To: Design
Subject: Tethered inspection crawler for trunk sewers, kick-off

Our survey crews can't safely walk the large trunk sewers. They need a self-propelled video crawler on a cable, run from the truck. We will build five a year.

**Where it works**
- Round sewers of 2,000 to 4,000 mm bore, and flat-floored ones; grit, slime and sewage.
- Everything goes down a 600 mm manhole and may be put together below ground.
- Ready to drive, with the camera at its lowest, it must pass under an obstruction 1,200 mm above a flat floor.
- IP68, for 1 m of water.

**What it must show**
- Crown, both walls and the floor ahead: at least 300° of pan, and at least 100° of tilt down from straight up.
- Camera height adjustable from the truck by at least 200 mm, reaching the pipe's axis in our commonest bore, 2,500 mm.
- Its own light, a lens that can be cleaned from the truck, and a scale in the picture for measuring defects.
- Oxygen and hydrogen sulphide readings.

**Driving and recovery**
- At least 8 m/min.
- It tows its cable against 400 N of drag, up a slope of 1 in 50.
- If it dies, we haul it back by the cable or by a separate wire: 2,000 N at the tail.
- No more than 220 kg complete.

**What it connects to**
- The existing 2,000 m cable: 12 mm diameter, aramid strength member, one optical fibre, 300 V DC at the robot, 900 W at most.

**Money**
- Works cost of €60,000 each, with no more than €5,000 of special tooling for the whole product.

Processes and suppliers are open. Please come back with a layout, the sums behind it, and an honest list of what remains to be proved.

**Design reasoning**

**Standing in a round pipe**

The floor is curved and the camera stands high, so stance comes first. I guess the centre of gravity at 450 mm up. On a 500 mm track the crawler tips at atan(250/450) = 29°; with the tyres' treads centred 602 mm from the middle it tips at 53°. I take the wide stance: 1,360 mm over the tyres. In a 2,000 mm bore they ride about 247 mm above the invert.

Tracks would grip well, but their rollers and sprockets run in grit, and one jam stops a whole side. I choose four wheels a side. One motor a side would need only 22 N m for the towing, but also a chain in a sealed case, and one failure would strand the machine. So each wheel gets its own motor and planetary gearbox.

Cable drag and slope come to 400 + 220 × 9.81 / 50 = 443 N. At a wheel radius of 100 mm that is 5.5 N m each, against 16.5 N m rated. At 18.2 rpm, through 190:1 gearboxes, the crawler makes 11.4 m/min on a flat floor and 9.1 where the tyres roll on their outer edges, at a radius of 80 mm. Grip is the real limit: at 180 kg the tyres need a friction coefficient of 0.25. The machine steers by skidding.

The outer shoulder of each tyre slopes at 24°, which lies flat in a bore of about 3.2 m. In 2 m the tyre runs on its outer edge, 188 mm from the axle housing. That sets the axle. With half of 220 kg on one wheel, 1,079 N acts 106 mm outside the outer bearing: 114 N m on a 20 mm shaft, or 146 MPa. Even annealed, 420 stainless yields only at about 345 MPa, and hardened it gives the seals a good track. But the bending reverses at every turn, beside a bearing shoulder, so fatigue and the heat treatment have to be worked out before release. The two 6004 bearings stand 72 mm apart, the outer one inside the dished hub. A lip seal faces the water, with grease and two O-rings behind it.

**Through a 600 mm hole**

A welded frame with everything on it can't pass the manhole, so the crawler splits into frame, two drive modules, body, lift, head with lamps, and tow bail. The frame is two 50 × 50 × 2.5 mm stainless tubes, 470 mm apart, with cross ties. Lowered end first, its widest diagonal is 573 mm, from a bracket pad to a rear mount. That leaves 27 mm, so the frame can't grow much.

In the small bore, half the weight acts 525 mm outside the body mounts: 1,079 × 525 / 2 = 283 N m per beam. On a section modulus of about 6,900 mm³ that is 41 MPa, or 82 if one beam takes it all; 304 yields at 205. Welded frames move, so shims of 0.5 to 4 mm go between the frame and both drive modules and body.

The cost aim decides how the housings are made. Castings would need patterns for the body, driver boxes, axle housings and pan box, and every sealing face would still be milled. At five sets a year I mill them from solid 6061-T6. Pocket corners therefore have cutter radii of about 10 mm, and holes lie square to a face so that a jig can drill them. Plates are laser-cut and bent, shafts turned. The one mould I allow is for the tyres, forty a year.

**Raising the eye**

A single-stage telescopic mast with 200 mm of travel and 80 mm of guide overlap is 280 mm tall when closed, and its sliding tubes collect grit. A single scissor of 530 mm bars closes to 201 mm from deck to platform and gives 269 mm of travel. The tilt axis moves between 969 and 1,238 mm above the wheels' plane.

A scissor pulls hardest at the bottom. I allow 35 kg on it: 343 × 509 / 148 = 1,180 N at the screw, against 1,900 N rated. The screw is Tr16 × 2 in a bronze nut, between two opposed angular contact bearings. A slip would bring the platform down on someone's hands. With a 4 mm pitch the screw would hold itself only while thread friction stays above about 0.09; with 2 mm it needs only about 0.04, and I want that tested under vibration. The price is a slow lift: 2.5 mm/s at the screw, about 73 s for the full travel.

The head pans on a 25 mm spindle in a double-row bearing. A 1.8 N m worm gearmotor and a 44:20 gear pair give 3.7 N m after losses; a 12 kg head 30 mm off its axis on a 15° lean asks for 0.9, plus seal drag. Tilt has 3 N m through a 30:1 worm. A 7 kg camera 30 mm out of balance takes 2.1, which leaves 0.9 for four turning O-rings; their drag has to be measured, and the camera balanced better if they need more. Both axes have slip clutches, so a knock turns the head before it strips teeth.

Four parallel lasers, 296 by 92 mm apart, put the scale in the picture. A sprung wiper cleans the window, two 15 W lamps stand beside the head, and the plug-in gas cells look down through the platform.

**Pulled home by its tail**

The cable ends in a potted cone on a link hinged to two arms on the body's sides. The link rests on the arms, so a level pull lifts both until the termination is level with the pivot: atan(190/804) = 13°. The hinge then hangs 146 mm below the line of pull. If one side has to take the whole pull, 2,000 × 146 = 292 N m bends an 8 × 52 mm extension to about 105 MPa. A separate wire can pull at the link's own shackle, rated at 7.5 kN.

Sideways the link is weak. Each 42 × 8 mm bar bends over 226 mm up to its gusset and yields when the pair carries about 820 N, which is a 2,000 N pull 24° off line. A diagonal would cure it and must go in, sized together with the arms for the side pull; until then the limit stands in the crew's instructions.

**Power, leads and putting it together**

Two 24 V converters sit in the body. Eight drives at 2.2 A, the lift at 2 A, 30 W of lamps and 48 W for the head make about 550 W, or 610 W from the cable at 90 per cent efficiency. Each drive module has its own board, so one lead carries power and bus to it. The head lead hangs in a loop beside the lift, and a 12-way slip ring takes the circuits through the pan axis.

Motors, gearboxes, bearings, seals, connectors, zoom camera, converters and lasers are bought. Boards are plugged in before their lids close, and the body, the drive modules, the lift's motor box and the head are pressure-tested at valves of their own. Below ground the drive modules go on the frame first, then wheels, body, lift, head, lamps and bail. For service the head comes off with knobs and latches, and the gas box with four screws.

**Against the memo**

- Bores of 2,000 to 4,000 mm: met, on the tyres' outer edges at the small end, where they will wear fastest; there the raised camera's top is 1,607 mm above the invert. Flat floors: met, with 58 mm clear under the axle housings.
- 600 mm manhole: met, 573 mm at the frame.
- 1,200 mm obstruction: met, 1,091 mm at the worst tilt.
- Camera height: met, 269 mm of travel. In a 2,500 mm bore it reaches 1,150 to 1,419 mm above the invert; the axis is at 1,250.
- Pan and tilt: met, 340° and 120°.
- Light: provided ahead only; missed where the camera turns aside. The lamps swivel 24° by hand and don't follow the camera, so the light on the crown is to be tested. LEDs must ride on the camera as well; their output, slip-ring current and weight on the tilt have to be worked out.
- Scale, lens cleaning, gas readings: provided; picture and readings to be tested.
- 8 m/min: met, 11.4 on flat floors and in bores above about 3.2 m, and 9.1 in smaller bores, where the tyres run on their outer edges. Gearboxes of 230:1 would make only 7.5 there; 190:1 lets the edges wear by 10 mm before the speed falls to 8.
- 400 N up 1 in 50: met on torque; grip on slime to be tested.
- 2,000 N at the tail: strong enough in line by these sums, with a proof pull to follow; missed beyond 24° off line. Missed too if the rear wheels are blocked: the pull acts 427 mm up and the rear axle lies 398 mm behind the middle, so the front lifts at 180 × 9.81 × 398 / 427, about 1,650 N. The bail must pivot on the frame's rear tube, 310 mm up, which raises that to about 2,270 N with the weight midway between the axles; its ground clearance, the balance with the bail hung on behind and the frame's fit in the manhole have to be worked out.
- IP68: to be tested at 0.3 bar, equal to 3 m of water; the lamps, the gas sensor box and the cable's termination have no valve and must be tested in a tank. The small signal lamp on the lift is rated IP68 too, as IP67 would cover only half an hour under water.
- Cable, 300 V and 900 W: met at rated load, about 610 W, and at peak. All drives and the lift at their peaks together would take just over 900, so the controls lock the lift while the wheels drive: (8 × 3.4 × 24 + 78) / 0.9 = 812 W.
- 220 kg: budget 180 kg, though my estimate of the finished parts is nearer 197; to be weighed.
- €60,000 and €5,000 tooling: not costed; prices for the machining, the bought parts and the tyre mould must come in first. Milled housings, one wheel drive used eight times, and a single mould serve them.

Other trade-offs: the wheels have no brake and rely on their gearing. Whether that holds the crawler beside a crewman on 1 in 50, at 0.54 N m a wheel, has to be measured; if it doesn't, one motor a side needs a brake. The leads behind the body get in the bail's way: one of the link's bars meets one within about 1° of lift, and a level haul takes 13°, so they must be rerouted. The frame's bracket pads end 2 mm above the drive modules' lids; 2 mm deeper, they would touch and might need dressing. The beams pass only 1 mm above the lids, so that gap has to be checked on each frame as welded. The data bus has no terminator, so it runs at 115 kbit/s: a bit lasts 8.7 µs, and an echo along some 4 m of leads is back in 0.04. Stainless screws make wet aluminium corrode, and the housings are drawn bare: they need a coating, and the screws sealant under their heads.

**Not yet in the model below**

- Holding up its release: axle fatigue and heat treatment, wheel hold, bail pivot, diagonal, camera LEDs, rerouted leads and housing coating.

design.py (build123d, millimetres) builds the pieces and their assembly, and ends with product, the parts list, where each made piece names the folder of its shop programs. Its other words: bodies: what moves as one, the first standing still; joins: how the copies of a body hold; joints: a tree, each at 0 in the pose drawn; stops: copies that meet at the end of a range; loops: pins that close a linkage; couples: gears, screws, belts and cables; rolls: how it runs on the floor; cables: drawn only; order: each copy with the way it comes from, and how far; show: about six seconds of the product at work; along: threaded on before the wire is fixed; yearly: how many are made in a year; spec: the ratings, loads, sizes and flows of such a product; drives: what moves each axis; tools: tool points with their payload; unit: two parts of one bought reducer or screw. Part 1 of 5:

FILE: design.py
"""Tethered eight-wheel sewer inspection crawler: wide carrier, scissor lift, pan-tilt camera with four lasers, tow bail."""

from contextlib import contextmanager
from math import acos, asin, atan2, cos, degrees, hypot, pi, radians, sin, sqrt, tan

from build123d import *


X, Y, Z, O = Vector(1, 0, 0), Vector(0, 1, 0), Vector(0, 0, 1), Vector(0, 0, 0)
BOTH, CUT = (1, -1), Mode.SUBTRACT


def polar(r, angle):
    return r * cos(radians(angle)), r * sin(radians(angle))


def circle_of(pitch_d, count, start=0):
    return [polar(pitch_d / 2, start + 360 * k / count) for k in range(count)]


def grid(us, vs):
    return [(u, v) for u in us for v in vs]


def pm(*values):
    return [s * v for v in values for s in BOTH]


# Screws and seals
PITCH = {3: 0.5, 4: 0.7, 5: 0.8, 6: 1, 8: 1.25, 10: 1.5, 12: 1.75}
CORE = {3: 2.5, 4: 3.3, 5: 4.2, 6: 5, 8: 6.8, 10: 8.5, 12: 10.2}
CLEAR = {3: 3.4, 4: 4.5, 5: 5.5, 6: 6.6, 8: 9, 10: 11, 12: 13.5}
HEAD = {3: 5.5, 4: 7, 5: 8.5, 6: 10, 8: 13, 10: 16, 12: 18}
KEY = {3: 2.5, 4: 3, 5: 4, 6: 5, 8: 6, 10: 8, 12: 10}
SINK = {3: 6.2, 4: 8, 5: 9.3, 6: 11, 8: 14, 12: 22}
GROOVE = {1.5: (2, 1.15), 2: (2.8, 1.5), 3: (4.2, 2.3)}  # O-ring cord: width and depth of its face groove
WELD_NUT_HOLE = {6: 8, 8: 10.5}  # takes the centring collar of a DIN 929 nut
LEAD_IN, SLIP, TIGHT = 0.5, 0.04, 0.01  # TIGHT: bearing seats, ISO 286 k5 and K7
STOP_PIN = (4, 16)  # spring pin ISO 8752
LARGE_STEM, SMALL_STEM, MAIN_STEM, VALVE_STEM, STEM_PITCH = 16, 12, 24, 8, 1.5  # connector stems M16 and M12 x 1.5, the main socket's plain spigot; test valves M8

# Outrigger frame
TUBE, TUBE_WALL, TUBE_R = 50, 2.5, 4
BEAM_Y, BEAM_Z, BEAM_HALF, CAP_T, BEAM_HOLE_X = 235, 310, 552, 3, 259
BEAM_HOLE_D, BEAM_DRAIN_X = 9, 540  # a drain under each end
FRAME_TOP, TIE_HALF = BEAM_Z + TUBE / 2, BEAM_Y - TUBE / 2
TIE_X, FLAT_TIE_X, FLAT_TIE_W, FLAT_TIE_T, FLAT_TIE_Z = 140, 405, 40, 6, 319
HANDLE_D, HANDLE_HALF, HANDLE_OUT, HANDLE_R = 10, 87, 72, 20
LUG_X, LUG_Z, LUG_W, LUG_H, LUG_T, LUG_EYE = 520, 300, 50, 66, 6, 18
PAD_W, PAD_T, PAD_Z = 160, 13, (-13, 21)  # the pads end 2 above the driver boxes' lids
SHIM_T = 2  # between the welded frame and what is bolted into it; cut from 0.5 to 4 thick to suit the gap as welded

# Wheels; along a wheel's axis z = 0 is the outer wall of its axle housing
WHEEL_R, AXLE_PITCH, MODULE_X = 100, 265, 412
TYRE_Z, TYRE_SHOULDER, TYRE_SIDE_R, GROOVES, GROOVE_W, GROOVE_DEPTH = (78, 188), 143, 80, 14, 7, 6
RIM_R, RIM_END_R, RIM_KNEE, RIM_WALL, WEB_Z = 76, 60, 138, 5, (152, 176)
AXLE_D, AXLE_END_D, AXLE_START, AXLE_COLLAR_D, AXLE_KEY = 20, 18, -13, 25, (6, 20, 164)  # DIN 6885 A 6 x 6 x 20
WHEEL_BEARING, WHEEL_BEARING_Z, WHEEL_SEAL = (20, 42, 12), (4, 76), (20, 35, 7)  # 6004 and DIN 3760
CARRIER_D, CARRIER_FLANGE, CARRIER_SCREWS, NOSE_D, CARRIER_L = 84, 14, circle_of(70, 4, 45), 58, 96  # the nose reaches into the hub, which shields the seal
SEAL_CARRIER_END, SEAL_SCREWS, SEAL_TRACK, AXLE_SOCKET_END, KEYWAY_END = 116, circle_of(50, 4), (90, 120), 16, 12
AXLE_RINGS_Z, SPIGOT_RING_Z, CARRIER_RING_D, HUB_WASHER_T, SHOULDER_WASHER = (94.5, 100.5), 92, 58, 4, (32, 5)
SEAL_LEAD_IN, AXLE_CONE_END = 20, 150  # degrees, DIN 3760: the cone that opens lip and O-rings; on the axle it ends here
MOTOR_D, MOTOR_L, MOTOR_PILOT, MOTOR_SHAFT, MOTOR_SCREWS, MOTOR_LEAD_Z = 52, 96, 32, (12, 28), circle_of(44, 4), -88

# Drive module
TUB_X, TUB_Y, TUB_H, WALL, TUB_WALL, TUB_FLOOR, LID_T = 80, 185, 42, 16, 18, 6, 10
LID_SEAT, SCREW_INSET, CORD_INSET = 4.5, 6, 12.5
TUB_SCREWS = grid(pm(TUB_X - SCREW_INSET), pm(60, 172)) + grid([0], pm(TUB_Y - SCREW_INSET))
PORT_Y, PORT_D, PORT_RING, PORT_SCREWS = 175, 25, (48, 73), grid(pm(33), pm(58))
BOX_X, BOX_Y, BOX_H, BOX_END, BOX_FLOOR = 72, 275, 122, 26, 10
BOX_Z = WHEEL_R + TUB_H + LID_T
BOX_SCREWS = grid(pm(BOX_X - SCREW_INSET), pm(78, 232)) + grid(pm(28), pm(BOX_Y - BOX_END + WALL - SCREW_INSET))
BOX_RECESS = ((20, 215), (16, 100), 10)
BRACKET_T, BRACKET_TOP_Z = 20, 299
BRACKET_SEAT = 12  # under the M12 heads: their tips clear the beam with the thinnest shim
BRACKET_OUTLINE = [(72, -111), (72, -63), (85, -49), (85, 8), (76, 17)]
BRACKET_BIG, BRACKET_SMALL = grid(pm(62), [0]), grid(pm(38), [0])
BRACKET_BOX, BRACKET_PLUG, BRACKET_NOTCH = grid((-55, 0, 55), [-37]) + grid(pm(55), [-96]), -78, 52
GUARD_X, GUARD_W, GUARD_T, GUARD_TOP, GUARD_FLAT, GUARD_SLOPE, GUARD_L = 529, 62, 2, 180, 38, 13, 180
STAY_T, STAY_W, STAY_SCREWS, GUARD_PIN_Y = 4, 56, grid(pm(16), [12]), 18
BLOCK_X, BLOCK_L, BLOCK_H, BLOCK_SCREWS, CHEEK_SCREWS, BLOCK_SEAT = 48, 90, 28, pm(18), (52, 76), 25
CHEEK_T, BUMPER_Y, BUMPER_T, BUMPER_X, BUMPER_DROP, BUMPER_EYE_Z = 4, 208, 6, 72, 85, 20

# Body
BODY_X, BODY_Y, BODY_Z, BODY_H, BODY_FLOOR, FOOT_H = 133, (-330, 290), 345, 112, 8, 10
BODY_BOSS_X, BODY_BAY, LEDGE_X, LEDGE_H = 102, 190, 98, 18
BODY_SCREWS = grid(pm(BODY_X - SCREW_INSET), (-300, -145, -20, 145, 265)) + grid(pm(68), (BODY_Y[0] + SCREW_INSET, BODY_Y[1] - SCREW_INSET))
MOUNT_T, MOUNT_Z, MOUNT_Y, MOUNT_TOP = 20, 360, (-264, 222), 376
MOUNT_THREAD, TOW_THREAD = 22, 18  # M12; the mounts' threads take their screws with the thinnest shim
MAIN_PORT, DRIVE_PORTS, LAMP_PORTS, SPARE_PORT = (0, 408), grid(pm(46), [414]), grid(pm(88), [424]), (85, 377)
VALVE_PORTS, STRAP_EYES = [(-85, 372), (-48, 368), (48, 368)], grid(pm(113), [446])
MAIN_FLANGE, MAIN_SCREWS, PAD_EYES, PAD_EYE_T, PAD_EYE_SCREWS = (26, 4), grid(pm(20), pm(20)), grid(pm(116), [428]), 2, grid([0], pm(19))
HEAD_PORT, LIFT_PORT, SENSOR_PORT, GRIP_SCREWS, EARTH_AT = (-62, 424), (62, 424), (0, 424), grid(pm(112), pm(14)), (24, -BEAM_Y)
GRIP_Z = 388
TRAY, TRAY_SCREWS = (114, 186, 4), grid(pm(107), (-170, 0, 170))
TRAY_EARTHS, LID_EARTH = grid([88], (-130, -90)), (70, sum(BODY_Y) / 2)
UNITS = {"Converter": ((61, 104, 26), [(-45, -122), (45, -122)]), "Fibre converter": ((60, 60, 22), [(-55, 142)]), "Inclinometer": ((30, 40, 14), [(10, 142)]),
         "Input filter": ((40, 60, 28), [(65, 142)])}  # size, places on the tray
UNIT_EAR = 5

# Boards: size, place, and where each lead is plugged in
BOARD_T, BOARD_INSET, STANDOFF = 1.6, 4.5, 8
DRIVE_BOARD = (90, 120, {"supply": (0, -50), "motor 1": (-24, -36), "motor 2": (24, -36), "motor 3": (-24, 48), "motor 4": (24, 48)})
AXIS_BOARD = (120, 70, {"supply": (-38, -27), "spare": (-10, -28), "signal": (18, -28), "level": (38, -28), "left lamp": (-39, 28), "right lamp": (13, 28), "lift": (39, 28)})
HEAD_BOARD = (120, 70, {"supply": (-40, -27), "gas": (18, -28), "tilt": (-43, 26), "camera": (-27, 26), "home": (26, 26), "pan": (42, 26)})  # no plug lies under the pan pinion
POWER_BOARD = (150, 80, {"in 1": (-45, -31), "in 2": (45, -31), "right": (51, 31), "left": (-51, 31), "body": (-17, 31), "head": (17, 31), "stop": (0, -32)})
CAMERA_BOARD = (64, 70, {"supply": (0, -27), "zoom": (0, 28), "lasers left": (-16, -28), "lasers right": (16, -28), "wiper": (20, -14)})  # the yoke's leads plug in at the open back
POWER_BOARD_Y, AXIS_BOARD_Y = -16, 64

# Lift
DECK_T, DECK_Y, DECK_Z, DECK_SKIRT, DECK_LIP, SKIRT_Y = 3, (-336, 292), 497, 428, 467, -205
DECK_PLAY = 0.35  # each skirt, as bent, passes body and lid by this; its screws draw it home
DECK_X = BODY_X + DECK_PLAY
DECK_SCREWS, POST_Y, WING_Z = grid((-110, 40, 230), [440]), (-175, 110), (440, 484)
POST, POST_Z, POST_SLOTS, RAIL, GUARD_DROP, GUARD_RISE = (12, 30), (366, 762), (526, 705), (20, 4), 30, 0  # the guards' slots end where the rails still clear the lowered lamp bar
POST_HOLE_Z = 620
BAR_L, BAR_W, BAR_T, BAR_ANGLE, INNER_X, BAR_GAP = 530, 30, 8, 51, 70, 1.5
OUTER_X = INNER_X + BAR_T + BAR_GAP
PIVOT_Y, PIVOT_H, PIN_D, BUSH_D, BUSH_FLANGE = 215, 23, 10, 12, 1
PIVOT_Z = DECK_Z + PIVOT_H
RUN, RISE = polar(BAR_L, BAR_ANGLE)
FOOT_Y, TOP_Z = PIVOT_Y - RUN, PIVOT_Z + RISE
CROSS_AT, CROSS_W, CROSS_T, DOUBLER, ROD_D = 132, 60, 4, (170, 22, 6), 15
END_PLATE, END_PLATE_SCREWS, SIGNAL_X = (120, 15, 46), pm(25, 100), 78
GUIDE_X, GUIDE_D, GUIDE_COLLAR, GUIDE_SPIGOT, CARRIAGE_X, CARRIAGE_Y, CARRIAGE_Z = 60, 16, (28, 12), (10, 10), 78, (-27, 26), (-14, 21)
LIFT_UP = 6
LIFT_DOWN = FOOT_Y + CARRIAGE_Y[0] - DECK_Y[0] - END_PLATE[1]
SCREW_D, SCREW_LEAD, SCREW_BEARING, NUT_D, NUT_SCREWS = 16, 2, (10, 30, 9), 24, pm(19)  # Tr16 x 2, core 13.5, between two opposed angular contact bearings 7200
LIFT_BOX_Y, LIFT_BOX_L, LIFT_BOX_X, LIFT_BOX_FLANGE, LIFT_BOX_Z, LIFT_BOX_WALL = 123, 132, 60, (69, 14), (-PIVOT_H, 33), 28
LIFT_BOX_ROOM, LIFT_BOX_SCREWS, LIFT_COVER_SCREWS, LIFT_COVER_T = (42, -16.5, 24), grid(pm(51), (35, 110)), grid(pm(53.5), (-16, 26)), 8
LIFT_MOTOR, LIFT_MOTOR_EARS, LIFT_MOTOR_BOSS, LIFT_SEAL, LIFT_SEAL_Y = (32, 100), pm(24), (22, 2), (10, 22, 7), SCREW_BEARING[2] + 1
LIFT_RING_GROOVE, JOURNAL_CLEAR, JOURNAL_L = (13.5, 2.6), 10.5, 23  # an O-ring backs the lip seal up
BEARING_SHIM, END_SEAT = (22, 30, 1), SCREW_BEARING[2] + 2  # DIN 988; the pack, 0.2 to 1.8 thick, is picked for 0.02 to 0.07 of end play
REAR_BEARING_Y = DECK_Y[0] + END_PLATE[1] - END_SEAT + BEARING_SHIM[2]
LIFT_FLANGE_SCREWS, LIFT_FLANGE_SINK = grid(pm(62.5), (-16, 26)), 4.5
LIFT_VALVE_X, JUNCTION_Y, JUNCTION, JUNCTION_SCREWS = 30, 40, (12, 18, 20), pm(17)
PIVOT_BLOCK, PIVOT_BLOCK_SCREWS = (22, 22, 14), pm(15)
FOOT_ROLLER_W, TOP_ROLLER_D, TOP_ROLLER_W, RUNWAY, TRACK_PLAY = 19, 30, 25.5, (20, 12, 230), 1
SWITCH_X, SWITCH_SCREWS, SWITCH_LEAD, LEAD_HOLE_D = 36, pm(9), 26, 10
SWITCH_Y = (FOOT_Y + CARRIAGE_Y[0] - LIFT_DOWN + 6.5, FOOT_Y + CARRIAGE_Y[1] + LIFT_UP - 3)  # the carriage covers each just before its stop, 2 mm above it
PLATFORM_X, PLATFORM_Y, PLATFORM_T, TRACK_X, TRACK_Y, TRACK_LIP = 125, (-322, 255), 3, 108, (-318, 190), 18
PLATFORM_Z = TOP_Z + TOP_ROLLER_D / 2 + RUNWAY[1] + PLATFORM_T
DUCT = (38, 13, 2, 150)
GAS_BOX, GAS_AT, GAS_SCREWS = (150, 70, 25), (-29, -280), grid((-50, 52), pm(25))
GAS_CELLS, GAS_CELL, GAS_PINS, TRANSMITTER_H, GAS_WINDOW_D, GAS_GLAND_Z, GAS_RING_H = pm(13), (20, 16.6), (1.5, 4.3, circle_of(13.5, 3)), 5.3, 16, 15, 2.6  # 4-series cells

# Pan box; z = 0 is the top of the platform, y = 0 the pan axis
PAN_Y, PAN_ANGLE, TILT_BACK = 186, -23, 6
PAN_X, PAN_BOX_Y, PAN_H, PAN_BASE_T, PAN_ROOF, PAN_R, PAN_FOOT = 85, (-139, 69), 95, 10, 6, 20, -203
PAN_SCREWS = grid(pm(PAN_X - SCREW_INSET), (-111, 41)) + grid(pm(30), (PAN_BOX_Y[0] + SCREW_INSET, PAN_BOX_Y[1] - SCREW_INSET))
HEAD_KNOBS, BAR_KNOBS, LATCH_Y, LATCH_SCREWS = grid(pm(48), [-178]), grid(pm(42), [-131]), (-68, 36), (44, 62)
PAN_MOUNTS = grid((-35, 0, 35), [70])  # spare threads in the rear wall
PAN_PORT, GAS_PORT, PAN_VALVE, PAN_PINS = (-15, 62), (0, 30), (0, 40), grid(pm(PAN_X - SCREW_INSET), [-35])
PAN_BEARING, PAN_SEAL, PAN_BOSS, PAN_BOSS_Z, PAN_PLATE_T = (25, 52, 20.6), (30, 42, 7), (40, 31), 60, 5  # double-row angular contact bearing 3205
PAN_PLATE_SCREWS, PAN_MOTOR_SCREWS, PAN_BOARD_Y = grid(pm(31), pm(20)), grid((-9, 24), pm(9)), -86
MODULE, PAN_TEETH, PINION_TEETH, GEAR_W, GEAR_Z, GEAR_BORE, PINION_BORE = 1.5, 44, 20, 8, 43, 22, 8
PINION_Y, GEAR_HUB, PINION_HUB, BACKLASH, ROTOR_TOP = -MODULE * (PAN_TEETH + PINION_TEETH) / 2, (32, 4), (16, 8), 0.1, 36
SPINDLE_Z, SPINDLE_BORE, SPINDLE_FLANGE, SPINDLE_SCREWS, SLIP_RING_SCREWS = (37, 107), 14, (60, 10), grid(pm(16), pm(16)), circle_of(36, 3, 90)
PAN_CLUTCH, TILT_CLUTCH, CIRCLIP, ROTOR_D = (20, GEAR_BORE, 10), (15, 16.5, 12), (23.9, 31, 1.2), 7.8  # tolerance rings and DIN 471 25 x 1.2: bore, outside, width
HOME_R, HOME_GAP, SWITCH_H, FLAG_HUB, FLAG_W, FLAG_SCREW_Z = 30, 2, 7, 31, 14, 40  # the pan's home switch and its flag; 18 mm are free of metal behind the flag
VENT_D, VENT_Z = 2, 56.8  # through the spindle's wall, above the slip ring's sleeve

# Yoke and camera; z = 0 is the tilt axis, and the camera looks along its own z
TILT_H, YOKE_X, YOKE_Y, YOKE_BASE, YOKE_CHAMFER = 271, (83, 110), 34, (-174, -146), 14
ARM_HEAD, ARM_HEAD_X, ARM_WALL, GREASE_PLUG = 43, 89, 8, (100, -28)  # each arm ends in a square head as wide as the foot; the stop pins pass inside it
ARM_ROOM_FOOT, ARM_FLOOR, YOKE_DUCT_Z, ARM_COVER_T, GASKET_T, GASKET_SET = -161, 93, -152.5, 5, 1, 0.8
ARM_SCREWS = grid(pm(YOKE_Y - ARM_WALL / 2), (-162, -110, -58)) + grid(pm(ARM_HEAD - ARM_WALL / 2), (0, *pm(ARM_HEAD - ARM_WALL / 2))) + [(0, ARM_HEAD - ARM_WALL / 2)]
TRUNNION_D, TRUNNION_BORE, TRUNNION_X, TILT_BEARING, TRUNNION_RINGS, TRUNNION_FLATS = 15, 9, (61, 140), (15, 24, 5), (78.5, 85.5, 113.3, 123), (67, 133)  # 6802
WORM_X, WORM_MODULE, WORM_RATIO, WORM_D, WORM_JOURNAL_D, WORM_LEAN = 101.5, 1.25, 30, 12.5, 5, 15  # the worm leans, so that its motor lies in the arm's leg
WORM_WHEEL_D = WORM_MODULE * WORM_RATIO
WORM_Y = (WORM_WHEEL_D + WORM_D) / 2
WORM_FACE, WORM_HUB_L, WORM_BLOCK, WORM_BLOCK_Y, WORM_BLOCK_Z, WORM_BLOCK_SCREWS, WORM_BLOCK_SEAT, STEADY_NOSE = 10, 9, (16, 10), (-12, 33), (-32, 22), (-6, 13), 11, 11
WORM_START, WORM_END = WORM_BLOCK[1] + 1.05, WORM_BLOCK_Z[1] - STEADY_NOSE - WORM_BLOCK_Z[0] - 0.05  # from the motor's face: the worm lies between its thrust washer and its steady
CAMERA_HALF, CAMERA_FLAT, CAMERA_Z, CAMERA_BORE, BEZEL_T, CONE_L, CONE_END_D = 82, 40, (-88, 60), 140, 12, 48, 56
OCTAGON = sorted(grid(pm(CAMERA_HALF), pm(CAMERA_FLAT)) + grid(pm(CAMERA_FLAT), pm(CAMERA_HALF)), key=lambda c: atan2(c[1], c[0]))
CAMERA_SCREWS, CAMERA_RING_D, BACK_SEAT = grid(pm(75), pm(37)) + grid(pm(37), pm(75)), 147, 4
WIPER_AT, WIPER_L, WIPER_HALF, WIPER_SWEEP, WIPER_MOTOR_L, TILT_SWEEP, ZOOM = (53, 28), 92, 3, 95, 42, 120, (50, 60, 90)
WIPER_SHAFT_D, WIPER_HUB_Z, WIPER_TAIL, WIPER_NOSE, WIPER_HUB_HALF, WIPER_SCREWS = 4, (2, 10), -12, 25, 7, grid(pm(8), [0])  # from the shaft, on the bezel's face
BLADE_START, HOLDER_Z, HOLDER_SCREWS = 28, (4, 8), grid((55, 65), [0])
LEAF_T, LEAF_CRANK, LEAF_END, LEAF_SET = 0.5, (27, 47), 70, 8  # the arm is bent 8 degrees further than it sits: 4.6 mm and 1.4 N at the middle of the blade
WINDOW, WINDOW_FLANGE, WINDOW_RING, WINDOW_CORD, WINDOW_SCREWS = (54, 10), (66, 5), (84, 2), 60, circle_of(76, 4, 45)  # stepped glass, put in from inside
WINDOW_SEAT = WINDOW_RING[1] + WINDOW_FLANGE[1] + 0.1  # the glass bears on its O-ring, clear of the metal
PIN_R, WIPER_STOP_R, WIPER_STOP_OUT, TILT_STOP_R, TILT_STOP_OUT = STOP_PIN[0] / 2 + 0.05, 22, 9, 58, 6
WIPER_STOPS = [tuple(a + b for a, b in zip(WIPER_AT, polar(WIPER_STOP_R, end + s * degrees(asin((WIPER_HALF + PIN_R) / WIPER_STOP_R))))) for s, end in zip(BOTH, (-90, -90 - WIPER_SWEEP))]
TILT_STOPS = [polar(TILT_STOP_R, end - s * (90 + degrees(acos((YOKE_Y + PIN_R) / TILT_STOP_R)))) for s, end in zip(BOTH, (90 + TILT_SWEEP, 90))]  # they meet the left arm's edges
CHASSIS_T, CHASSIS_SCREWS, ZOOM_SCREWS, CAMERA_BOARD_Z = 3, grid(pm(18), [48]), grid(pm(12), (-12, 12)), -10
CAMERA_COVER, CAMERA_COVER_SCREWS, CAMERA_COVER_SEAT = (52, 8), circle_of(38, 4, 45), 4.5
POD_X, POD_Y, POD_D, POD_Z, POD_CAP_Z, POD_GROOVES, POD_SPIGOT, LASER = 148, 46, 42, 18, (56, 74), (28, 31, 34), 20, (12, 35)
POD_CARRIER_X, POD_COVER_D, POD_COVER_SCREWS, POD_COVER_SPIGOT = (119, 169), 40, circle_of(32, 4, 45), 24
POD_NOSE_D, POD_RINGS_Z, POD_LOCK_Z, AIM_Z, AIM_ANGLES, AIM_BORE = 30, (14.5, 58.5), 8, 64, (0, 120, 240), 13.5
LASER_Z = POD_CAP_Z[1] - 7 - LASER[1]

# Lamps
LAMP_BAR, LAMP_BAR_Y, LAMP_BAR_PLATE, SWIVEL_X, SWIVEL, LAMP_PITCH = (40, 25, 240), 26, (62, 57, 3), 225, {1: -22, -1: 0}, {1: 6, -1: 0}
BRACKET_WEB, BRACKET_HALF, BRACKET_Z, BRACKET_SHEET, BRACKET_WINDOW = -20, 50, (-97, 120), 2.5, (38, -38)
LAMP_Z, LAMP_X, LAMP_D, LAMP_L, LAMP_BORE, LAMP_BACK, LAMP_CAP_T, LAMP_SCREWS = 83, 30, 76, 116, 50, -42, 10, circle_of(66, 4, 45)
LAMP_SEAT, LAMP_FOOT_SCREWS, LAMP_KNOB_Y, LAMP_LOW_Z, LED_SCREWS = (52, 64), (28, 56), pm(29), -72, grid(pm(17), [0])

# Tow bail; u runs down the arm from its pivot and v across it
TOW_PIVOT, TOW_ANGLE, ARM_X, ARM_T, EXTENSION_T = (-279, 427), 47, 142, 12, 8
ARM_NOSE, ARM_EDGES, ARM_L, TOW_BUSH_D, TOW_STOP, TOW_STOP_D = (36, 44), (-50, 34), 175, 22, (62, -45), 22
ARM_SCREWS_UV, NOSE_SCREWS, EXTENSION, HINGE_UV = grid((122, 158), (-16, 8)), grid([28], (-8, 10)), (105, 335, -28, 24), (252, 8)
LINK_X, LINK_END_X, LINK_T, LINK_HALF, LINK_Y, LINK_LIFT = 147, 43, 8, 21, (-310, -420, -518), 80
TOW_ROD_D, COLLAR_SCREW_X = 17, 13.5
TOW_PLAY, TOW_WASHER_T = 1.2, 3  # each arm has this play to its bush's flange and to its washer, for plate as rolled
TOW_WASHER_X = ARM_X + ARM_T + TOW_PLAY
LINK_TUBE, LINK_TUBE_Y, LINK_SCREWS, LINK_EYE_Y = (26.9, 2.6), -290, grid((-474, -502), pm(11)), -446
LINK_REST, LINK_PLATE_SCREWS, RECOVERY_LUG, SHACKLE = ((-80, -40), 17, 10), grid(pm(18), [-7]), (18, 16, 8), (8, 13, 30)  # lug: half base, reach, thickness; shackle: bar, gap, length
CLAMP_Y, CLAMP_HALF, BARREL_D, BARREL_L, BARREL_STEP, BARREL_TAIL_D = (-458, -518), 32, 50, 180, 108, 46


def on_arm(u, v):
    """(y, z) from the tow pivot."""
    c, s = polar(1, TOW_ANGLE)
    return -u * c + v * s, -u * s - v * c


HINGE = on_arm(*HINGE_UV)
TOW_LIFT = degrees(acos((ARM_NOSE[0] + TOW_STOP_D / 2) / TOW_STOP[0])) - TOW_STOP[1]
LINK_STOPS = [on_arm(322, 2), tuple(a + b for a, b in zip(HINGE, polar(52, 180 - LINK_LIFT - degrees(asin((LINK_HALF + HEAD[8] / 2) / 52)))))]  # spare screw, upper stop


# Features. A sketch across X has (y, z), across Y (x, z), across Z (x, y).
def across(axis, at):
    return {"X": Plane.YZ.offset(at), "Y": Plane.XZ.offset(-at), "Z": Plane.XY.offset(at)}[axis]


def spots(axis, at, points):
    return [across(axis, at).from_local_coords(p) for p in points]


def pull(sketch, axis, span, mode):
    extrude(sketch.sketch, amount=span[1] - span[0], dir={"X": X, "Y": Y, "Z": Z}[axis], mode=mode)


def prism(axis, span, corners, mode=Mode.ADD):
    """Corners are (u, v) or (u, v, radius)."""
    with BuildSketch(across(axis, span[0])) as sketch:
        with BuildLine():
            Polyline(*[c[:2] for c in corners], close=True)
        make_face()
        for c in corners:
            if len(c) > 2 and c[2]:
                fillet(sketch.vertices().sort_by_distance((c[0], c[1], 0))[0], c[2])
    pull(sketch, axis, span, mode)


def block(axis, span, u, v, r=0, mode=Mode.ADD):
    u, v = [(-s, s) if isinstance(s, (int, float)) else sorted(s) for s in (u, v)]
    with BuildSketch(across(axis, span[0])) as sketch:
        with Locations((sum(u) / 2, sum(v) / 2)):
            RectangleRounded(u[1] - u[0], v[1] - v[0], r) if r else Rectangle(u[1] - u[0], v[1] - v[0])
    pull(sketch, axis, span, mode)


def disc(axis, span, d, points=((0, 0),), mode=Mode.ADD, bore=0):
    with BuildSketch(across(axis, span[0])) as sketch:
        with Locations(*points):
            Circle(d / 2)
            if bore:
                Circle(bore / 2, mode=CUT)
    pull(sketch, axis, span, mode)


def slot(axis, span, a, b, width, mode=CUT):
    with BuildSketch(across(axis, span[0])) as sketch:
        SlotCenterPoint(((a[0] + b[0]) / 2, (a[1] + b[1]) / 2), b, width)
    pull(sketch, axis, span, mode)


def hexagon(span, flats, mode=Mode.ADD):
    prism("Z", span, circle_of(flats / cos(pi / 6), 6), mode)


def turned(corners, mode=Mode.ADD, at=Plane.XY):
    """Revolves (r, z) or (r, z, chamfer) about Z."""
    points = []
    for k, c in enumerate(corners):
        here = Vector(c[:2])
        points += [here + (Vector(corners[(k + s) % len(corners)][:2]) - here).normalized() * c[2] for s in (-1, 1)] if len(c) > 2 else [here]
    with BuildSketch(Plane(at.origin, x_dir=at.x_dir, z_dir=-at.y_dir)) as sketch:
        with BuildLine():
            Polyline(*points, close=True)
        make_face()
    revolve(sketch.sketch, Axis(at.origin, at.z_dir), mode=mode)


def folded(axis, span, corners, t, r, mode=Mode.ADD):
    """Sheet of thickness t along its centre line, bent to the inside radius r."""
    with BuildSketch(across(axis, span[0])) as sketch:
        with BuildLine():
            FilletPolyline(*corners, radius=r + t / 2)
        trace(line_width=t)
    pull(sketch, axis, span, mode)


def holes(points, out, d, depth):
    """out points away from the face that they enter."""
    with Locations(*[Plane(p, z_dir=out).location for p in points]):
        Cylinder(d / 2, depth, align=(Align.CENTER, Align.CENTER, Align.MAX), mode=CUT)


def tapped(points, out, m, depth):
    """A blind thread, drilled two pitches deeper."""
    holes(points, out, m, depth)
    holes(points, out, CORE[m], depth + 2 * PITCH[m])


def blind(points, out, d, depth, angle=118):
    """A drilled hole with the drill's point."""
    for point in points:
        turned([(0, 0), (d / 2, 0), (d / 2, -depth), (0, -depth - d / 2 / tan(radians(angle / 2)))], CUT, Plane(point, z_dir=out))


def counterbored(points, out, m, through, seat):
    holes(points, out, CLEAR[m], through)
    holes(points, out, SINK[m], through - seat)


def seat(point, out, d, depth):
    """A bore with a lead-in."""
    turned([(0, 0), (d / 2 + LEAD_IN, 0), (d / 2, -LEAD_IN), (d / 2, -depth), (0, -depth)], CUT, Plane(point, z_dir=out))


def cord_groove(axis, face, way, size, cord, centre=(0, 0)):
    """size: half width, half length and corner radius of the cord's centre line, or its diameter."""
    width, depth = GROOVE[cord]
    span = sorted((face, face - way * depth))
    if isinstance(size, (int, float)):
        return disc(axis, span, size + width, [centre], CUT, size - width)
    with BuildSketch(across(axis, span[0])) as sketch:
        with Locations(centre):
            RectangleRounded(2 * size[0] + width, 2 * size[1] + width, size[2] + width / 2)
            RectangleRounded(2 * size[0] - width, 2 * size[1] - width, size[2] - width / 2, mode=CUT)
    pull(sketch, axis, span, CUT)


def ring_groove(d, z, cord):
    """An O-ring's groove in a shaft, ISO 3601."""
    width, depth = {1.5: (2, 1.15), 2: (2.65, 1.55)}[cord]
    disc("Z", (z - width / 2, z + width / 2), d + 2, mode=CUT, bore=d - 2 * depth)


def spur_teeth(teeth, span):
    pitch_r = MODULE * teeth / 2
    base_r, root_r, tip_r = pitch_r * cos(radians(20)), pitch_r - 1.25 * MODULE, pitch_r + MODULE
    involute = lambda r: tan(acos(min(base_r / r, 1))) - acos(min(base_r / r, 1))
    half = lambda r: degrees((pi * MODULE / 2 - BACKLASH) / (2 * pitch_r) + involute(pitch_r) - involute(r))
    foot_r, gap = max(base_r, root_r + 0.4 * MODULE), 180 / teeth
    with BuildSketch(across("Z", span[0])) as sketch:
        with BuildLine():
            for a in (2 * gap * k for k in range(teeth)):
                for s in BOTH:
                    ThreePointArc(*[polar(r, a + s * half(r)) for r in (foot_r, pitch_r, tip_r)])
                Line(polar(tip_r, a - half(tip_r)), polar(tip_r, a + half(tip_r)))
                ThreePointArc(polar(foot_r, a + half(foot_r)), polar(root_r, a + gap), polar(foot_r, a + 2 * gap - half(foot_r)))
        make_face()
    pull(sketch, "Z", span, Mode.ADD)


def mirrored(half):
    return half + [(-c[0], *c[1:]) for c in reversed(half)]


def board_holes(board):
    return grid(pm(board[0] / 2 - BOARD_INSET), pm(board[1] / 2 - BOARD_INSET))


def shifted(points, du, dv):
    return [(u + du, v + dv) for u, v in points]


TUB_CORD = (TUB_X - CORD_INSET, TUB_Y - CORD_INSET, 13)
BOX_CORD = (BOX_X - CORD_INSET, BOX_Y - BOX_END + WALL - CORD_INSET, 15)
BODY_MID, PAN_MID = sum(BODY_Y) / 2, sum(PAN_BOX_Y) / 2
BODY_CORD = (BODY_X - CORD_INSET, BODY_Y[1] - BODY_MID - CORD_INSET, 14)
PAN_CORD = (PAN_X - CORD_INSET, PAN_BOX_Y[1] - PAN_MID - CORD_INSET, 13)
LIFT_CORD, LIFT_CORD_Z = (LIFT_BOX_ROOM[0] + 3.2, (LIFT_BOX_ROOM[2] - LIFT_BOX_ROOM[1]) / 2 + 3.2, 14), sum(LIFT_BOX_ROOM[1:]) / 2


# Outrigger frame
def make_beam():
    with BuildPart() as p:
        block("X", (-BEAM_HALF, BEAM_HALF), TUBE / 2, TUBE / 2, TUBE_R)
        block("X", (-BEAM_HALF, BEAM_HALF), TUBE / 2 - TUBE_WALL, TUBE / 2 - TUBE_WALL, TUBE_R - TUBE_WALL, CUT)
        holes(spots("Y", -TUBE / 2, grid(pm(BEAM_HOLE_X), [6])), -Y, BEAM_HOLE_D, TUBE_WALL)
        holes(spots("Z", -TUBE / 2, grid(pm(BEAM_DRAIN_X), [0])), -Z, BEAM_HOLE_D, TUBE_WALL)
    return p.part


def make_tie():
    with BuildPart() as p:
        block("Y", (-TIE_HALF, TIE_HALF), TUBE / 2, TUBE / 2, TUBE_R)
        block("Y", (-TIE_HALF, TIE_HALF), TUBE / 2 - TUBE_WALL, TUBE / 2 - TUBE_WALL, TUBE_R - TUBE_WALL, CUT)
        holes([(0, 0, -TUBE / 2)], -Z, 6, TUBE_WALL)  # vent
    return p.part


def make_beam_cap():
    with BuildPart() as p:
        block("Z", (0, CAP_T), TUBE / 2 - 1, TUBE / 2 - 1, TUBE_R)
    return p.part


def make_flat_tie():
    with BuildPart() as p:
        block("Z", (0, FLAT_TIE_T), FLAT_TIE_W / 2, TIE_HALF)
    return p.part


def make_frame_handle():
    with BuildPart() as p:
        with BuildLine() as path:
            FilletPolyline((0, -HANDLE_HALF), (HANDLE_OUT, -HANDLE_HALF), (HANDLE_OUT, HANDLE_HALF), (0, HANDLE_HALF), radius=HANDLE_R)
        with BuildSketch(Plane((0, -HANDLE_HALF, 0), z_dir=X)):
            Circle(HANDLE_D / 2)
        sweep(path=path.wire())
    return p.part


def make_lifting_lug():
    with BuildPart() as p:
        prism("Z", (0, LUG_T), mirrored([(LUG_W / 2, 0, 3), (LUG_W / 2, 40, 10), (15, LUG_H, 6)]))
        disc("Z", (0, LUG_T), LUG_EYE, [(0, LUG_H - LUG_EYE)], CUT)
    return p.part


def make_bracket_pad():
    with BuildPart() as p:
        block("Z", (0, PAD_T), PAD_W / 2, PAD_Z, 3)
        holes(spots("Z", PAD_T, BRACKET_BIG), Z, 12, PAD_T)
        holes(spots("Z", PAD_T, BRACKET_SMALL), Z, 10, PAD_T)
    return p.part


def make_bracket_shim():
    with BuildPart() as p:
        block("Z", (0, SHIM_T), PAD_W / 2, PAD_Z, 3)
        holes(spots("Z", SHIM_T, BRACKET_BIG), Z, CLEAR[12], SHIM_T)
        holes(spots("Z", SHIM_T, BRACKET_SMALL), Z, CLEAR[10], SHIM_T)
    return p.part


def make_mount_shim():
    with BuildPart() as p:
        block("Z", (0, SHIM_T), 14, 14, 3)
        holes([(0, 0, SHIM_T)], Z, CLEAR[12], SHIM_T)
    return p.part


def make_rear_mount():
    """Its sloping face is the tow arm's rest."""
    edge = lambda z: TOW_PIVOT[0] - MOUNT_Y[0] + (ARM_EDGES[1] + (z - TOW_PIVOT[1]) * cos(radians(TOW_ANGLE))) / sin(radians(TOW_ANGLE))
    top, foot = MOUNT_TOP - MOUNT_Z, FRAME_TOP - MOUNT_Z
    with BuildPart() as p:
        prism("Z", (0, MOUNT_T), [(18, foot), (18, top, 4), (edge(MOUNT_TOP), top), (edge(MOUNT_Z), 0), (edge(MOUNT_Z), foot)])
        holes([(0, 0, MOUNT_T)], Z, CLEAR[12], MOUNT_T)
    return p.part


def make_front_mount():
    with BuildPart() as p:
        prism("Z", (0, MOUNT_T), mirrored([(20, FRAME_TOP - MOUNT_Z), (20, MOUNT_TOP - MOUNT_Z, 4)]))
        holes([(0, 0, MOUNT_T)], Z, CLEAR[12], MOUNT_T)
    return p.part


# Drive modules
def make_axle_housing():  # under water
    with BuildPart() as p:
        block("Z", (-TUB_H, TUB_H), TUB_X, TUB_Y, 6)
        block("Z", (TUB_FLOOR - TUB_H, TUB_H), (WALL - TUB_X, TUB_X - TUB_WALL), TUB_Y - WALL, 10, CUT)
        cord_groove("Z", TUB_H, 1, TUB_CORD, 3)
        tapped(spots("Z", TUB_H, TUB_SCREWS), Z, 5, 9)
        for y in pm(AXLE_PITCH / 2):
            seat((TUB_X, y, 0), X, MOTOR_PILOT, TUB_WALL)
            cord_groove("X", TUB_X, 1, CARRIER_RING_D, 2, (y, 0))
            counterbored(spots("X", TUB_X, shifted(MOTOR_SCREWS, y, 0)), X, 4, TUB_WALL, TUB_WALL - 5)
            tapped(spots("X", TUB_X, shifted(CARRIER_SCREWS, y, 0)), X, 6, 13)
        tapped(spots("X", TUB_X, STAY_SCREWS), X, 6, 12)
    return p.part


def make_axle_housing_lid():
    port = AXLE_PITCH - PORT_Y
    with BuildPart() as p:
        block("Z", (0, LID_T), TUB_X, TUB_Y, 6)
        block("Z", (0, LID_T / 2), TUB_X - WALL - 2, (WALL + 2 - TUB_Y, 5), 10, CUT)
        counterbored(spots("Z", LID_T, TUB_SCREWS), Z, 5, LID_T, LID_SEAT)
        cord_groove("Z", LID_T, 1, (*PORT_RING, 14), 3, (0, port))
        holes([(0, port, LID_T)], Z, PORT_D, LID_T)
        holes(spots("Z", LID_T, shifted(PORT_SCREWS, 0, port)), Z, 8, LID_T)
    return p.part


def make_driver_box():
    row = BRACKET_TOP_Z - BOX_Z
    with BuildPart() as p:
        block("Z", (0, BOX_H), BOX_X, BOX_Y, 4)
        block("Z", (BOX_FLOOR, BOX_H), BOX_X - WALL, BOX_Y - BOX_END, 11, CUT)
        cord_groove("Z", BOX_H, 1, BOX_CORD, 3)
        tapped(spots("Z", BOX_H, BOX_SCREWS), Z, 5, 9)
        tapped(spots("Z", BOX_FLOOR, board_holes(DRIVE_BOARD)), Z, 3, 6)
        for s in BOTH:
            for t in BOTH:
                block("X", sorted((s * BOX_X, s * (BOX_X - BOX_RECESS[2]))), [t * y for y in BOX_RECESS[0]], BOX_RECESS[1], 12, CUT)
            holes([(0, s * PORT_Y, 0)], -Z, PORT_D, BOX_FLOOR)
            holes(spots("Z", 0, shifted(PORT_SCREWS, 0, s * PORT_Y)), -Z, CLEAR[8], BOX_FLOOR)
            tapped(spots("Y", s * BOX_Y, shifted(BRACKET_BOX, 0, row)), Y * s, 10, 17.5)
            tapped(spots("Y", s * BOX_Y, grid(BLOCK_SCREWS, [BLOCK_H / 2])), Y * s, 8, 17)
        holes([(0, -BOX_Y, row + BRACKET_PLUG)], -Y, LARGE_STEM, BOX_END)
        holes([(0, BOX_Y, row + BRACKET_PLUG)], Y, VALVE_STEM, BOX_END)
    return p.part


def make_driver_box_lid():
    with BuildPart() as p:
        block("Z", (0, LID_T), BOX_X, BOX_Y, 4)
        block("Z", (0, LID_T / 2), BOX_X - WALL, BOX_Y - BOX_END, 11, CUT)
        counterbored(spots("Z", LID_T, BOX_SCREWS), Z, 5, LID_T, LID_SEAT)
    return p.part


def make_drive_bracket():
    with BuildPart() as p:
        prism("Z", (0, BRACKET_T), mirrored([(*c, 9 if k == 1 else 2) for k, c in enumerate(BRACKET_OUTLINE)]))
        counterbored(spots("Z", BRACKET_T, BRACKET_BIG), Z, 12, BRACKET_T, BRACKET_SEAT)
        holes(spots("Z", BRACKET_T, BRACKET_SMALL + BRACKET_BOX), Z, CLEAR[10], BRACKET_T)
        holes([(0, 0, BRACKET_T)], Z, 16, BRACKET_T)
        slot("Z", (0, BRACKET_T), (0, BRACKET_PLUG), (0, BRACKET_OUTLINE[0][1] - BRACKET_NOTCH), BRACKET_NOTCH)
    return p.part


def make_bearing_carrier():
    r, nose, spigot, bore, floor = CARRIER_D / 2, NOSE_D / 2, (MOTOR_PILOT - SLIP) / 2, (WHEEL_BEARING[1] - TIGHT) / 2, WHEEL_BEARING_Z[0]
    with BuildPart() as p:
        turned([(11, -6), (spigot, -6, LEAD_IN), (spigot, 0), (r, 0, LEAD_IN), (r, CARRIER_FLANGE, 1), (nose, CARRIER_FLANGE, 0.8), (nose, CARRIER_L, LEAD_IN), (bore, CARRIER_L, 1),
                (bore, floor), (17, floor), (17, floor - 1), (11, floor - 1)])
        holes(spots("Z", CARRIER_FLANGE, CARRIER_SCREWS), Z, CLEAR[6], CARRIER_FLANGE)
        tapped(spots("Z", CARRIER_L, SEAL_SCREWS), Z, 4, 12)
    return p.part


def make_seal_carrier():
    r, spigot, start, bore = NOSE_D / 2, (WHEEL_BEARING[1] - SLIP) / 2, WHEEL_BEARING_Z[1] + WHEEL_BEARING[2] + 0.1, AXLE_D / 2 + 0.15
    lip, end = SEAL_CARRIER_END - WHEEL_SEAL[2], SEAL_CARRIER_END
    with BuildPart() as p:
        turned([(17, start), (spigot, start, LEAD_IN), (spigot, CARRIER_L), (r, CARRIER_L, LEAD_IN), (r, end, LEAD_IN), (WHEEL_SEAL[1] / 2, end, LEAD_IN), (WHEEL_SEAL[1] / 2, lip),
                (14, lip), (14, lip - 4), (bore, lip - 4), (bore, start + 1), (17, start + 1)])  # the step behind the lip seal holds grease
        ring_groove(WHEEL_BEARING[1], SPIGOT_RING_Z, 2)
        for z in AXLE_RINGS_Z:
            disc("Z", (z - 1.575, z + 1.575), AXLE_D + 4.2, mode=CUT)
        holes(spots("Z", end, SEAL_SCREWS), Z, CLEAR[4], end - CARRIER_L)
    return p.part


def on_axle_cone(r):
    return r, AXLE_CONE_END - (r - (AXLE_END_D - SLIP) / 2) / tan(radians(SEAL_LEAD_IN))


def axle_section(stock=0):
    """stock: left for grinding on the bearing seats and the seal track."""
    r, collar, stub, end = (AXLE_D + TIGHT) / 2 + stock, AXLE_COLLAR_D / 2, (AXLE_END_D - SLIP) / 2, WEB_Z[1] - 0.5
    a, b, track = WHEEL_BEARING_Z[0] + WHEEL_BEARING[2], WHEEL_BEARING_Z[1], r - 0.025
    return [(0, AXLE_START), (r - LEAD_IN, AXLE_START), (r, AXLE_START + LEAD_IN), (r, a), (collar, a), (collar, b), (r, b), (r, SEAL_TRACK[0] - 1), (track, SEAL_TRACK[0] - 0.5),
            on_axle_cone(track), on_axle_cone(stub), (stub, end - LEAD_IN), (stub - LEAD_IN, end), (0, end)]

def make_axle():  # its seal track is hardened and plunge-ground
    (width, length, key_z), section = AXLE_KEY, axle_section()
    with BuildPart() as p:
        turned(section)
        seat((0, 0, AXLE_START), -Z, MOTOR_SHAFT[0], AXLE_SOCKET_END - AXLE_START)
        block("Z", (AXLE_START, KEYWAY_END), (0, 7.8), 2, mode=CUT)  # DIN 6885 keyway, 4 wide
        holes([(AXLE_COLLAR_D / 2, 0, KEYWAY_END)], X, 5, AXLE_COLLAR_D / 2)  # the slotting tool runs out here
        slot("Y", (AXLE_END_D / 2 - 3.5, AXLE_END_D), (0, key_z - (length - width) / 2), (0, key_z + (length - width) / 2), width)
        tapped([(0, 0, section[-1][1])], Z, 8, 16)
    return p.part


def make_shoulder_washer():  # seats on the axle's cone and gives the hub a square face
    (d, t), bore = SHOULDER_WASHER, AXLE_END_D / 2
    mouth = bore + (on_axle_cone(bore)[1] - WEB_Z[0] + t) * tan(radians(SEAL_LEAD_IN))
    with BuildPart() as p:
        turned([(mouth, WEB_Z[0] - t), (d / 2, WEB_Z[0] - t, LEAD_IN), (d / 2, WEB_Z[0]), (bore, WEB_Z[0]), on_axle_cone(bore)])
    return p.part


def make_hub():
    z0, z1, inside = TYRE_Z[0] + 2, TYRE_Z[1] - 2, RIM_R - RIM_WALL
    with BuildPart() as p:
        turned([(inside, z0, LEAD_IN), (RIM_R, z0, LEAD_IN), (RIM_R, RIM_KNEE), (RIM_END_R, z1), (RIM_END_R - 6, z1, LEAD_IN), (RIM_END_R - 6, WEB_Z[1]), (AXLE_END_D / 2, WEB_Z[1], LEAD_IN),
                (AXLE_END_D / 2, WEB_Z[0], 0.3), (inside - 6, WEB_Z[0]), (inside, RIM_KNEE - 4)])
        block("Z", WEB_Z, (0, AXLE_END_D / 2 + 2.8), AXLE_KEY[0] / 2, mode=CUT)  # DIN 6885 keyway
        holes(spots("Z", WEB_Z[1], circle_of(72, 6)), Z, 22, WEB_Z[1] - WEB_Z[0])
    return p.part


def tyre_section(drop=0):
    """Outside of the tread, or the floor of its grooves."""
    return [(WHEEL_R - drop - 3, TYRE_Z[0]), (WHEEL_R - drop, TYRE_Z[0] + 3), (WHEEL_R - drop, TYRE_SHOULDER), (TYRE_SIDE_R - drop, TYRE_Z[1])]


def tyre_bore(bond=0.05):
    return [(RIM_END_R + bond, TYRE_Z[1]), (RIM_END_R + bond, TYRE_Z[1] - 2), (RIM_R + bond, RIM_KNEE), (RIM_R + bond, TYRE_Z[0])]


def make_tyre():
    with BuildPart() as p:
        turned(tyre_section() + tyre_bore())
        fillet([e for e in p.edges().filter_by(GeomType.CIRCLE) if abs(e.center().Z - TYRE_SHOULDER) < 0.01], 30)
        with BuildSketch(Plane.XZ.offset(-GROOVE_W / 2)) as groove:
            Polygon(*tyre_section(GROOVE_DEPTH)[2:], (WHEEL_R + 5, TYRE_Z[1]), (WHEEL_R + 5, TYRE_Z[0]), (WHEEL_R - GROOVE_DEPTH, TYRE_Z[0]), align=None)
        cutter = extrude(groove.sketch, amount=GROOVE_W, dir=-Y, mode=Mode.PRIVATE)
        with PolarLocations(0, GROOVES):
            add(cutter, mode=CUT)
    return p.part


def make_axle_guard():
    run, fall = polar(GUARD_L, GUARD_SLOPE)
    with BuildPart() as p:
        folded("X", (-GUARD_W / 2, GUARD_W / 2), mirrored([(GUARD_FLAT + run, GUARD_T / 2 - fall), (GUARD_FLAT, GUARD_T / 2)]), GUARD_T, 3)
        holes([(0, 0, GUARD_T)], Z, CLEAR[6], GUARD_T)
        holes([(0, GUARD_PIN_Y, GUARD_T)], Z, CLEAR[4], GUARD_T)
    return p.part


def make_guard_stay():
    top, reach = GUARD_TOP - GUARD_T - WHEEL_R, GUARD_X - MODULE_X - TUB_X
    with BuildPart() as p:
        folded("Y", (-STAY_W / 2, STAY_W / 2), [(STAY_T / 2, 0), (STAY_T / 2, top - STAY_T / 2), (reach + 24, top - STAY_T / 2)], STAY_T, 5)
        holes(spots("X", 0, STAY_SCREWS), -X, CLEAR[6], STAY_T)
        holes([(reach, 0, top)], Z, WELD_NUT_HOLE[6], STAY_T)
        holes([(reach, GUARD_PIN_Y, top)], Z, 4, STAY_T)
    return p.part


def make_bumper_block():
    with BuildPart() as p:
        prism("X", (-BLOCK_X, BLOCK_X), [(0, 0), (BLOCK_L, 0), (BLOCK_L, BLOCK_H, 8), (0, BLOCK_H)])
        counterbored(spots("Y", BLOCK_L, grid(BLOCK_SCREWS, [BLOCK_H / 2])), Y, 8, BLOCK_L, BLOCK_SEAT)
        for s in BOTH:
            tapped(spots("X", s * BLOCK_X, grid(CHEEK_SCREWS, [BLOCK_H / 2])), X * s, 8, 14)
    return p.part


def make_bumper_cheek():
    clear = AXLE_PITCH + TUB_Y - BOX_Y + 4
    with BuildPart() as p:
        prism("Z", (0, CHEEK_T), [(38, 1, 4), (clear, 1, 4), (clear, -40, 4), (BUMPER_Y, -60), (BUMPER_Y, BLOCK_H), (38, BLOCK_H, 4)])
        holes(spots("Z", CHEEK_T, grid(CHEEK_SCREWS, [BLOCK_H / 2])), Z, CLEAR[8], CHEEK_T)
    return p.part


def make_bumper_plate():
    with BuildPart() as p:
        prism("Z", (0, BUMPER_T), mirrored([(BUMPER_X, -BUMPER_DROP, 12), (BUMPER_X, BLOCK_H - 14, 8), (BUMPER_X - 16, BLOCK_H + 2, 8)]))
        holes([(0, BUMPER_EYE_Z, BUMPER_T)], Z, 6, BUMPER_T)
    return p.part


# Body
def pad_eye_screws():
    return [screw for eye in PAD_EYES for screw in shifted(PAD_EYE_SCREWS, *eye)]


def make_body():
    up = lambda points: shifted(points, 0, -BODY_Z)
    y0, y1, wide = BODY_Y[0] + WALL, BODY_Y[1] - WALL, BODY_X - WALL
    stop = [a + b for a, b in zip(TOW_PIVOT, polar(*TOW_STOP))]
    with BuildPart() as p:
        block("Z", (-FOOT_H, BODY_H), BODY_X, BODY_Y, 10)
        for y in ((BODY_Y[0], -BEAM_Y - 15), (15 - BEAM_Y, BEAM_Y - 15), (BEAM_Y + 15, BODY_Y[1])):
            block("Z", (-FOOT_H, 0), BODY_X, y, mode=CUT)
        prism("Z", (LEDGE_H, BODY_H), mirrored([(BODY_BOSS_X, y0, 11), (BODY_BOSS_X, -BODY_BAY - 20, 5), (wide, -BODY_BAY, 11), (wide, BODY_BAY, 11), (BODY_BOSS_X, BODY_BAY + 16, 5),
                                                (BODY_BOSS_X, y1, 11)]), CUT)
        block("Z", (BODY_FLOOR, LEDGE_H), LEDGE_X, (y0, y1), 11, CUT)
        cord_groove("Z", BODY_H, 1, BODY_CORD, 3, (0, BODY_MID))
        tapped(spots("Z", BODY_H, BODY_SCREWS), Z, 5, 9)
        tapped(spots("Z", LEDGE_H, TRAY_SCREWS) + spots("Z", BODY_FLOOR, [EARTH_AT]), Z, 5, 10)
        for s in BOTH:
            tapped(spots("X", s * BODY_X, up(grid(MOUNT_Y, [MOUNT_Z]))), X * s, 12, MOUNT_THREAD)
            tapped(spots("X", s * BODY_X, up([TOW_PIVOT, stop])), X * s, 12, TOW_THREAD)
            tapped(spots("X", s * BODY_X, up(DECK_SCREWS + grid(POST_Y, WING_Z[:1]))), X * s, 6, 10.5)
        for y, out, ports in ((BODY_Y[0], -Y, {MAIN_STEM: [MAIN_PORT], LARGE_STEM: DRIVE_PORTS, SMALL_STEM: LAMP_PORTS + [SPARE_PORT], VALVE_STEM: VALVE_PORTS}),
                              (BODY_Y[1], Y, {LARGE_STEM: [HEAD_PORT], SMALL_STEM: [LIFT_PORT, SENSOR_PORT]})):
            for d, points in ports.items():
                holes(spots("Y", y, up(points)), out, d, WALL + 1)
        tapped(spots("Y", BODY_Y[0], up(shifted(MAIN_SCREWS, *MAIN_PORT))), -Y, 4, 9.5)
        tapped(spots("Y", BODY_Y[0], up(pad_eye_screws())), -Y, 6, 12)
        tapped(spots("Y", BODY_Y[1], up(STRAP_EYES + shifted(GRIP_SCREWS, 0, GRIP_Z))), Y, 6, 10.5)
    return p.part


def make_body_lid():
    with BuildPart() as p:
        block("Z", (0, LID_T), BODY_X, BODY_Y, 10)
        for y in ((BODY_Y[0] + WALL + 2, BODY_MID - 6), (BODY_MID + 6, BODY_Y[1] - WALL - 2)):
            block("Z", (0, LID_T / 2), BODY_X - WALL - 2, y, 12, CUT)
        counterbored(spots("Z", LID_T, BODY_SCREWS), Z, 5, LID_T, LID_SEAT)
        tapped(spots("Z", 0, [LID_EARTH]), -Z, 5, 6)
    return p.part


def unit_screws(name):
    size, places = UNITS[name]
    return [(x, y + s * (size[1] / 2 + UNIT_EAR)) for x, y in places for s in BOTH]


def make_tray():
    with BuildPart() as p:
        block("Z", (0, TRAY[2]), TRAY[0], TRAY[1], 8)
        holes(spots("Z", TRAY[2], TRAY_SCREWS), Z, CLEAR[5], TRAY[2])
        holes(spots("Z", TRAY[2], TRAY_EARTHS), Z, 5, TRAY[2])
        holes(spots("Z", TRAY[2], [s for name in UNITS for s in unit_screws(name)]), Z, 4, TRAY[2])
        holes(spots("Z", TRAY[2], shifted(board_holes(POWER_BOARD), 0, POWER_BOARD_Y) + shifted(board_holes(AXIS_BOARD), 0, AXIS_BOARD_Y)), Z, 3, TRAY[2])
    return p.part


def make_board(board):
    with BuildPart() as p:
        block("Z", (0, BOARD_T), board[0] / 2, board[1] / 2)
        holes(spots("Z", BOARD_T, board_holes(board)), Z, 3.2, BOARD_T)
    return p.part


def make_drive_board():
    return make_board(DRIVE_BOARD)


def make_axis_board():
    return make_board(AXIS_BOARD)


def make_head_board():
    return make_board(HEAD_BOARD)


def make_power_board():
    return make_board(POWER_BOARD)


def make_camera_board():
    return make_board(CAMERA_BOARD)


# Lift
def switch_screws():
    return shifted(grid(SWITCH_SCREWS, SWITCH_Y), SWITCH_X, 0)


def deck_screws():
    """Those that come up from below: end plate, motor box, pivot blocks."""
    return grid(END_PLATE_SCREWS, [DECK_Y[0] + END_PLATE[1] / 2]), shifted(LIFT_BOX_SCREWS, 0, LIFT_BOX_Y), shifted(grid(pm(OUTER_X + PIVOT_BLOCK[0] / 2), PIVOT_BLOCK_SCREWS), 0, PIVOT_Y)


def make_deck():
    x, skirt = DECK_X + DECK_T / 2, DECK_SKIRT - DECK_Z
    with BuildPart() as p:
        folded("Y", DECK_Y, mirrored([(x, skirt), (x, -DECK_T / 2)]), DECK_T, 4)
        prism("X", (-x - DECK_T, x + DECK_T), [(DECK_Y[0], skirt), (SKIRT_Y, skirt), (SKIRT_Y, DECK_LIP - DECK_Z, 6), (DECK_Y[0], DECK_LIP - DECK_Z)], CUT)
        holes(spots("Z", 0, [s for group in deck_screws() for s in group]), Z, CLEAR[6], DECK_T)
        holes(spots("Z", 0, switch_screws() + grid(JUNCTION_SCREWS, [JUNCTION_Y])), Z, 3, DECK_T)
        holes(spots("Z", 0, [(SWITCH_X, y + SWITCH_LEAD) for y in SWITCH_Y] + [(SIGNAL_X, DECK_Y[0] + END_PLATE[1] / 2)]), Z, LEAD_HOLE_D, DECK_T)  # leads
        for s in BOTH:
            holes(spots("X", s * (DECK_X + DECK_T), shifted(DECK_SCREWS + grid(POST_Y, WING_Z[:1]), 0, -DECK_Z)), X * s, CLEAR[6], DECK_T)
            holes(spots("X", s * (DECK_X + DECK_T), shifted(grid(POST_Y, WING_Z[1:]), 0, -DECK_Z)), X * s, WELD_NUT_HOLE[6], DECK_T)
    return p.part


def make_end_plate():
    half, t, h = END_PLATE
    with BuildPart() as p:
        prism("Y", (0, t), mirrored([(half, -PIVOT_H), (half, h - PIVOT_H - 9, 4), (half - 9, h - PIVOT_H, 4)]))
        seat((0, t, 0), Y, SCREW_BEARING[1], END_SEAT)  # H7: the outer ring slides in onto its shims
        holes([(0, t, 0)], Y, BEARING_SHIM[0], END_SEAT + 1)
        counterbored(spots("Y", 0, grid(pm(GUIDE_X), [0])), -Y, 6, t, 8.5)
        tapped(spots("Z", -PIVOT_H, grid(END_PLATE_SCREWS, [t / 2])), -Z, 6, 11)
        holes([(SIGNAL_X, t / 2, h - PIVOT_H)], Z, CORE[8], h)
        holes([(SIGNAL_X, t / 2, h - PIVOT_H)], Z, 8, 10)
    return p.part


def make_guide_rod():
    r, spigot, end = GUIDE_D / 2, (GUIDE_SPIGOT[0] - SLIP) / 2, LIFT_BOX_Y - DECK_Y[0] - END_PLATE[1]
    with BuildPart() as p:
        turned([(0, 0), (r, 0, LEAD_IN), (r, end, LEAD_IN), (spigot, end), (spigot, end + GUIDE_SPIGOT[1] - 1, LEAD_IN), (0, end + GUIDE_SPIGOT[1] - 1)])
        tapped([O], -Z, 6, 14)
    return p.part
